Subject: Pad conditioner discs for our wafer polishers

Hello,

We run CMP polishers, and their polyurethane pads glaze over during use. We need a pad conditioner disc: the consumable round tool that the conditioner arm presses on the wet pad, spins and sweeps to cut the glaze away. We use 4,000 a year and want at least 40 hours of cutting from each.

The arm presses with 40 N at 90 rpm, and drag reaches 0.6 of that force. Our pads cut cleanly when the true contact pressure on the cutting points averages 0.5 to 1.5 MPa. The points must lie in one plane within 10 µm from 20 to 60 °C. Bare metal must stay at least 1 mm back from that plane.

Whatever the disc sheds reaches the wafer, so a loose hard particle means a scratch. It meets silica or ceria slurry at 150 ml/min or more, pH 2 to 11, with hydrogen peroxide, and is parked wet. We allow no nickel, copper or zinc plating or braze, and no paint.

The head is fixed:
- Flat face plate, 80 mm h7, edge broken 0.2 mm, standing 2 mm proud of the head.
- Two 4 mm drive pins, 2.5 mm proud, opposite each other on a 48 mm circle.
- Three M3 screws, equally spaced on a 66 mm circle, one at 90° to the line of the pins. They enter the disc 3.4 to 4.2 mm. Some heads have a ring magnet instead.

Fitters put discs on either way round. The rinse cup needs an outside diameter of 101.6 ±0.1 mm. The cutting plane may stand up to 12 mm from the face plate, and the disc may weigh up to 500 g.

The maker is a precision machining and technical ceramics shop. Its narrowest diamond grinding wheel is 0.8 mm, and it sends special coatings out.

Regards,
Pad process group

**Design reasoning**

**What the pad and the head ask for**

The down force is 40 N and the drag 0.6 × 40 = 24 N. At the cutting ring's mean radius of 37 mm that is a torque of 0.9 N m, or 0.9 / 0.048 = 19 N on each drive pin. These loads are small. Three other needs are harder: no loose particles, points in one plane over a 40 K range, and a back that suits both screws and magnets. The disc's own spin at 90 rpm makes about 8 W of friction heat. Slurry at 150 ml/min carries that off with a rise under 1 K. The pad's travel adds about 2.3 K for each m/s; its speed must be asked of the buyer. Until then the stated 20 to 60 °C governs.

**1. Cut with points that cannot fall out**

Diamond grains held in plated nickel or braze are the obvious choice. They lose on two counts: a grain can come loose, and the plating or braze is a metal the customer bars. I grind the points from a solid body and cover them with a continuous 10 µm film of CVD diamond.

The film grows near 900 °C. Steel is a poor base for it, because iron turns the carbon to graphite and the steel shrinks far more than diamond on cooling. A silicon-based ceramic bonds to the film through a carbide interface. Silicon carbide would also take it, but silicon nitride is tougher, which matters for small upstanding points. The cutting plate is therefore sintered silicon nitride.

**2. Two bodies, because the head wants steel**

A disc made wholly of ceramic would need threads in a brittle material, and a magnet could not hold it. So a steel carrier takes the head, and the plate is bonded into it.

The carrier is stainless steel 430, which is magnetic. Grade 316L resists corrosion better, but a magnet cannot hold it, and it would grow about 75% more against the ceramic.

**3. Let the steel grow without bending the plate**

Steel grows about 10.4 × 10⁻⁶ per K and the ceramic about 3 × 10⁻⁶. Over 40 K the difference at the plate's rim is 7.4 × 10⁻⁶ × 40 × 49.7 = 0.015 mm.

- A 0.2 mm layer of flexible epoxy, shear modulus about 50 MPa, would answer with up to 50 × 0.015 / 0.2 = 3.75 MPa of shear, which pulls the plate into a dish.
- A 0.5 mm layer of elastic polyurethane, Shore A 45 and about 1 MPa, gives 1 × 0.015 / 0.5 = 0.03 MPa.

I choose the polyurethane. I estimate the bow from the steel's growth at under 1 µm, still to be tested. The resin's own expansion comes on top: confined, at about 0.0006 per K by volume, it can lift the plate by 0.5 × 40 × 0.0006 = 0.012 mm. Only an even lift keeps the points in plane. Drive torque and the sideways drag together add about 0.01 MPa of shear at the rim. Under 40 N the layer gives less than 2 µm, even if its confinement is ignored.

A 30 mm land in the middle of the pocket, 0.5 mm high, sets the bond thickness. The pocket is 100 mm across and the plate 99.4 mm, so a 0.3 mm elastic seam surrounds the plate and keeps slurry from its back. The seam opens to 0.6 mm at the lip, which leads the plate in and takes spare resin.

**4. Size the points from pressure and from the wheel**

The lanes between points must pass a 0.8 mm wheel, so they are 0.82 mm wide. Points 0.08 mm square then give a pitch of 0.9 mm. The ring runs from 56.7 to 92 mm in diameter and holds about 4,600 points. The film brings each top to 0.1 mm square, so the pressure is 40 / (4,600 × 0.01) = 0.87 MPa if all touch. It reaches 1.5 MPa when only 40 / (1.5 × 0.01) = 2,670 do.

The points stand 0.09 mm high. Each takes 24 / 4,600 = 5 mN of drag, which bends its foot at about 6 MPa. Even if only one point in ten touched, that would be 60 MPa, or 180 MPa with a threefold notch effect, against a bending strength of about 700 MPa. The walls are upright, so the contact area stays the same as the tops wear.

**5. Get slurry out and leave no slivers**

Eight channels, 2.7 mm wide and 0.3 mm deep, run from a plain centre at the same level and out through the sloping rim. Their floors lie about 0.2 mm below the lanes.

The width is three pitches. On the four channels along the grid, the edges fall in mid-lane. On the four diagonal ones they miss the nearest points by only 0.02 mm, so a shallow grinding pass clears any part points left by firing scatter. The centre's edge also passes between points, but again by only 0.02 mm, and firing scatter of just 0.1% would move it 0.028 mm. The centre is therefore pressed slightly small and its edge ground to 56.7 mm in the same set-up as the lanes, which costs some grinding time.

Outside 92 mm the face falls away at 12°, so no sharp rim digs into the pad's edge or grooves. The few points just beyond that line sink away with it and are not counted as cutting.

**6. The back, and how thick the steel must be**

- **Seat:** an 80 mm H8 recess, 1.5 mm deep, centres on the face plate. Its floor falls 0.3 mm towards the corner, so the corner radius clears the face plate's broken edge.
- **Pins:** the holes are 4.5 mm across and 3 mm deep, so the pins drive but do not centre. Their 6 mm countersinks find a pin up to 1 mm aside.
- **Screws:** turning the disc half round on its pins would leave three threads 60° off the screws. Six threads therefore serve either way round.

The threads set the thickness. Full thread runs to 4.4 mm for screws entering up to 4.2 mm, the tap's lead takes it to 5.9 mm, and the core hole ends at 6.7 mm. With 0.8 mm of steel left above, the floor is 7.5 mm thick. Adding 0.5 mm of bond and 2 mm of plate puts the cutting plane 10 mm from the face plate. Through holes would allow thinner steel but would let slurry reach the bond.

Thickening the steel to use the full 12 mm would add about 90 g and break the mass limit. So would a straight side: behind a 1.5 mm lip, the back draws in at 30° to an 86 mm rim, which saves about 115 g.

**Making 4,000 a year**

- **Cutting plate:** press and sinter with the centre and channels formed in the die. Diamond-grind the back, edge and slope, lap the top, then grind two crossing sets of lanes and the centre's edge. The first set is 0.005 mm deeper, so the second wheel clears its floor. An outside coater grows the film. This asks for a near-even section, no undercuts and lanes that run straight through.
- **Carrier:** turn the rim, recess and outside from bar in one chucking, then drill and tap. Grip the rim in soft jaws to turn the pocket, then passivate. The core holes need flat bottoms: a pointed 2.5 mm drill would run about 0.75 mm further and leave almost no steel.
- **Bond layer:** about 3.4 ml of two-part polyurethane, cast in place.
- **Bought in:** the resin, its primer and the coating service. Screws, pins and magnets belong to the head.

**Bonding in order**

1. Inspect the coated plate for film and point height.
2. Lay the carrier on its back. Mask the plate's face. Roughen the pocket round the land, then degrease and prime the pocket and the plate's back and edge.
3. Pour the resin, 5% over, into the middle of the pocket.
4. Lower the plate, points up, so that resin drives the air outward.
5. Set a weight on the plain centre, above the land, so that nothing bears on the points. Wipe the seam level and cure at room temperature, which locks in little thermal strain.
6. Unmask, inspect the seam, break in on a pad, wash, dry and bag.

**Check against the brief**

| Target | Verdict |
|---|---|
| 101.6 ±0.1 mm diameter | Met: 101.6 mm nominal, held in turning |
| Up to 12 mm from face plate | Met: 10 mm; 11.5 mm overall with the rear rim |
| Up to 500 g | Met: about 440 g |
| Contact pressure 0.5 to 1.5 MPa | Not shown: 0.87 MPa if all points touch, but the share that does must be measured on a pad at 40 N |
| Metal 1 mm back | Met: 1.3 mm at the lip |
| Fits pins and screws, either way round | Met: full thread runs to 4.4 mm, and screws enter up to 4.2 mm |
| Held by the ring magnet | To be tested: the steel is magnetic, but the pull is not known |
| 40 N with 24 N drag | Not shown: bond shear from torque and drag about 0.01 MPa, plus 0.03 MPa when hot; the soaked bond's strength must be measured, in shear and in seam tension |
| Points within 10 µm, 20 to 60 °C | To be tested, for the points inside 92 mm; film stress and the resin's uneven lift add to the lapping error, and their bow must be worked out first |
| No loose hard particles | No separate grains; film adhesion to be tested |
| No barred plating, braze or paint | Met |
| 40 hours of cutting | To be tested |
| 4,000 a year | Open: 208 lanes a plate make 832,000 a year, and the grinding time must be worked out |
| Slurry resistance | To be tested, steel and bond alike, from pH 2 to 11 and parked wet |

The bond is the main weak spot. Its life in warm peroxide slurry is unknown, and I estimate about 0.5 MPa of tension in the seam when hot, so it needs a soak test. The lip is only 0.4 mm thick at its mouth and must be handled with care. The rear rim and deep threads make the disc taller than the cutting alone needs, which I accept for blind holes and a sure seat.

design.py (build123d, millimetres) builds the pieces and their assembly, and ends with product, the parts list, where each made piece names the folder of its shop programs. Its other words: bodies: what moves as one, the first standing still; joins: how the copies of a body hold; order: each copy with the way it comes from, and how far; stands: false if it is held, hung or bolted down; mounted: what a wall, door or bench holds; part_of: the larger machine; in_place: wound, tied or threaded where it sits; carries: the load of its use; yearly: how many are made in a year; spec: the ratings, loads, sizes and flows of such a product.

FILE: design.py
"""CVD diamond CMP pad conditioner disc, lying on its back with the cutting face up."""

import math

from build123d import *


DISC_D = 101.6
HEIGHT = 11.5  # rear rim to tip plane; from its seat the disc is 10 thick
DOWN_FORCE, DRAG = 40, 0.6  # newtons on the pad, and the share of it that the cut drags sideways

# Cutting plate: z = 0 is its back
PLATE_D = 99.4
PLATE_T = 2  # back to tip plane
PLATE_BREAK = 0.2  # edge of its flat back
RING_D = 92  # the tip plane ends here; the last tips sink away with the band, each on its whole foot
BAND_ANGLE = 12  # the outer band slopes away from the pad
CENTRE_D = 56.7  # runs between the tips, so that it leaves no sliver of one to break off
SECTORS = 8
CHANNEL_W = 2.7
CHANNEL_DEPTH = 0.3  # centre and channels, below the tip plane
TIP_PITCH = 0.9
TIP_W, TIP_H = 0.08, 0.09
LANE_STEP = 0.005  # the first lanes lie deeper, so that the crossing wheel clears their floor

FLOOR_Z = PLATE_T - CHANNEL_DEPTH
BAND_SLOPE = math.tan(math.radians(BAND_ANGLE))
EDGE_Z = PLATE_T - (PLATE_D - RING_D) / 2 * BAND_SLOPE
LANE_W = TIP_PITCH - TIP_W
LANES = 2 * math.ceil((RING_D / 2 + TIP_H / BAND_SLOPE) / TIP_PITCH)
LANE_SETS = [(0, PLATE_T - TIP_H - LANE_STEP), (90, PLATE_T - TIP_H)]  # direction and floor

# Bond layer and the carrier's pocket that it fills: z = 0 is the pocket's floor
BOND_T = 0.5  # thick and elastic, so that the steel's growth to 60 C bows the tip plane by under 1 um
LAND_D, LAND_FOOT_D = 30, 45  # the plate rests on this land, which sets the bond line
POCKET_D, POCKET_H = 100, 1.2  # its wall centres the plate within the width of the elastic seam
GUTTER = 0.3  # leads the plate in, and takes the spare resin
CORNER_R = 0.4

# Carrier: z = 0 is its rear rim
LIP_H = 1.5  # deep enough for a sound wall round the pocket
BACK_ANGLE = 30  # the back draws in behind the lip
RIM_D = 86
RECESS_D, RECESS_H = 80, 1.5  # H8; centres and seats on the flat face plate of the polisher's head
RELIEF_W, RELIEF_H = 4.5, 0.3  # keeps the recess's corner off the edge of the face plate
PINS, PIN_CIRCLE = 2, 48
PIN_HOLE_D, PIN_DEPTH = 4.5, 3  # for the head's ISO 2338 pins of 4 mm, 2.5 proud, which drive but don't centre
PIN_MOUTH_D = 6  # finds the pins from 1 mm aside
THREADS, SCREW_CIRCLE, SCREW_START = 6, 66, 90  # three meet the head's screws, either way round on the pins
THREAD_D, THREAD_PITCH = 3, 0.5  # ISO metric M3, for the head's screws, which enter 3.4 to 4.2
THREAD_DEPTH, CORE_DEPTH = 5.9, 6.7  # full thread to 4.4; blind, to keep slurry from the bond
LEAD_IN, CHAMFER = 0.5, 0.3
LIP_BREAK = 0.1

PLATE_Z = HEIGHT - PLATE_T
POCKET_Z = PLATE_Z - BOND_T
LIP_Z = POCKET_Z + POCKET_H
RIM_H = LIP_Z - LIP_H - (DISC_D - RIM_D) / 2 * math.tan(math.radians(BACK_ANGLE))
CORE_D = THREAD_D - THREAD_PITCH
THREAD_MOUTH_D = THREAD_D + CHAMFER
PIN_PLACES = PolarLocations(PIN_CIRCLE / 2, PINS).locations
SCREW_PLACES = PolarLocations(SCREW_CIRCLE / 2, THREADS, SCREW_START).locations

# Half sections as (radius, z), the plate's from back to face, the others from the axis outward
PLATE_EDGE = [(PLATE_D / 2 - PLATE_BREAK, 0), (PLATE_D / 2, PLATE_BREAK), (PLATE_D / 2, EDGE_Z), (RING_D / 2, PLATE_T)]
POCKET_CORNER = (POCKET_D / 2, 0)
POCKET = [(LAND_D / 2, BOND_T), (LAND_FOOT_D / 2, 0), POCKET_CORNER, (POCKET_D / 2, POCKET_H - GUTTER),
          (POCKET_D / 2 + GUTTER, POCKET_H)]
RECESS_CORNER = (RECESS_D / 2, RECESS_H + RELIEF_H)
RECESS = [(RECESS_D / 2 - RELIEF_W, RECESS_H), RECESS_CORNER, (RECESS_D / 2, LEAD_IN), (RECESS_D / 2 + LEAD_IN, 0)]

UPWARD = (Align.CENTER, Align.CENTER, Align.MIN)


def make_cutting_plate():
    with BuildPart() as plate:
        with BuildSketch(Plane.XZ):
            Polygon((0, 0), *PLATE_EDGE, (0, PLATE_T), align=None)
        revolve(axis=Axis.Z)
        # The centre and the slurry channels part the face into sectors
        with BuildSketch(Plane.XY.offset(FLOOR_Z)):
            Circle(CENTRE_D / 2)
            with PolarLocations(RING_D / 2, SECTORS):
                Rectangle(RING_D / 2, CHANNEL_W)
        extrude(amount=CHANNEL_DEPTH, mode=Mode.SUBTRACT)
        # Two crossing sets of lanes leave the tips standing, alike in each quarter; no flare at their feet
        for plane in (Plane.XZ, Plane.YZ):
            split(bisect_by=plane)
        for angle, floor in LANE_SETS:
            with Locations(Location((0, 0, floor), angle)), GridLocations(0, TIP_PITCH, 1, LANES):
                Box(PLATE_D, LANE_W, CHANNEL_DEPTH, align=UPWARD, mode=Mode.SUBTRACT)
        for plane in (Plane.XZ, Plane.YZ):
            mirror(about=plane)
    return plate.part


def make_bond_layer():
    with BuildPart() as bond:
        with BuildSketch(Plane.XZ) as section:
            Polygon(*POCKET, (PLATE_D / 2, POCKET_H), (PLATE_D / 2, BOND_T + PLATE_BREAK),
                    (PLATE_D / 2 - PLATE_BREAK, BOND_T), align=None)
            fillet(section.vertices().sort_by_distance(POCKET_CORNER)[0], CORNER_R)
        revolve(axis=Axis.Z)
    return bond.part


def make_carrier():
    with BuildPart() as carrier:
        with BuildSketch(Plane.XZ) as section:
            Polygon((0, RECESS_H), *RECESS, (RIM_D / 2, 0), (RIM_D / 2, RIM_H), (DISC_D / 2, LIP_Z - LIP_H),
                    (DISC_D / 2, LIP_Z), *[(r, POCKET_Z + z) for r, z in reversed(POCKET)], (0, PLATE_Z), align=None)
            for corner in (RECESS_CORNER, (POCKET_D / 2, POCKET_Z)):
                fillet(section.vertices().sort_by_distance(corner)[0], CORNER_R)
            for corner, size in (((RIM_D / 2, 0), CHAMFER), ((DISC_D / 2, LIP_Z), LIP_BREAK)):
                chamfer(section.vertices().sort_by_distance(corner)[0], size)
        revolve(axis=Axis.Z)
        # Blind holes in the floor of the recess
        floor = Location((0, 0, RECESS_H), (180, 0, 0))
        with Locations(*PIN_PLACES), Locations(floor):
            CounterSinkHole(PIN_HOLE_D / 2, PIN_MOUTH_D / 2, PIN_DEPTH, 90)
        with Locations(*SCREW_PLACES), Locations(floor):
            CounterSinkHole(THREAD_D / 2, THREAD_MOUTH_D / 2, THREAD_DEPTH, 90)
            Hole(CORE_D / 2, CORE_DEPTH)
    return carrier.part


if __name__ == "__main__":
    assembly = Compound(children=[
        Location((0, 0, 0)) * make_carrier(),  # Carrier-1
        Location((0, 0, POCKET_Z)) * make_bond_layer(),  # Bond layer-1
        Location((0, 0, PLATE_Z)) * make_cutting_plate(),  # Cutting plate-1
    ])

product = {
    "name": "CVD diamond CMP pad conditioner disc",
    "yearly": 4000,
    "part_of": "pad conditioner head of a CMP polisher",
    "pieces": {
        # A magnetic grade: heads without screws hold the disc by a ring magnet in their face plate
        "Carrier": {"folder": "carrier", "material": "stainless steel 430", "finish": "stainless steel"},
        # A two-part polyether adhesive of Shore A 45 (shear modulus 1 MPa or less), on primer
        "Bond layer": {"folder": "bond_layer", "material": "cast polyurethane", "finish": "dark grey plastic"},
        # The film of 10 um is grown by an outside coater before bonding; no step of the shop gives it
        "Cutting plate": {"folder": "cutting_plate", "material": "ceramic Si3N4", "finish": "#5c605c CVD diamond film"},
    },
    "bodies": {"disc": ["Carrier-1", "Bond layer-1", "Cutting plate-1"]},
    "joins": [["Bond layer-1", "Carrier-1", "glue"], ["Cutting plate-1", "Bond layer-1", "glue"]],
    "order": [
        {"put": ["Carrier-1"]},
        {"put": ["Bond layer-1"], "in_place": "poured"},
        {"put": ["Cutting plate-1"], "from": [0, 0, 1], "travel": HEIGHT},
    ],
    # At work it hangs face down on the head's screws or magnet, which belong to the polisher; drawn face up
    "stands": False,
    "mounted": ["Carrier-1"],
    "carries": [{"on": ["Cutting plate-1"], "newtons": DOWN_FORCE}],
    "spec": {
        "size": [DISC_D, DISC_D, HEIGHT],
        "grams": 450,
        "rpm": 90,
        "range_c": [20, 60],
        "wetted": ["Cutting plate-1", "Bond layer-1", "Carrier-1"],
        "meets": ["CMP slurry", "hydrogen peroxide", "deionised water"],
        "loads": [{"on": "Cutting plate-1", "newtons": DRAG * DOWN_FORCE, "way": [0, 1, 0],
                   "at": [(CENTRE_D + RING_D) / 4, 0, HEIGHT]}],
        # No public standard covers the back: recess, pins and screws are set to suit the polisher
        "mates": [["Carrier-1", f"M{THREAD_D}"], ["Carrier-1", f"PCD {SCREW_CIRCLE}"], ["Carrier-1", f"PCD {PIN_CIRCLE}"],
                  ["Carrier-1", f"conditioner head recess {RECESS_D}", [0, 0, RECESS_H], [0, 0, -1]]],
    },
}
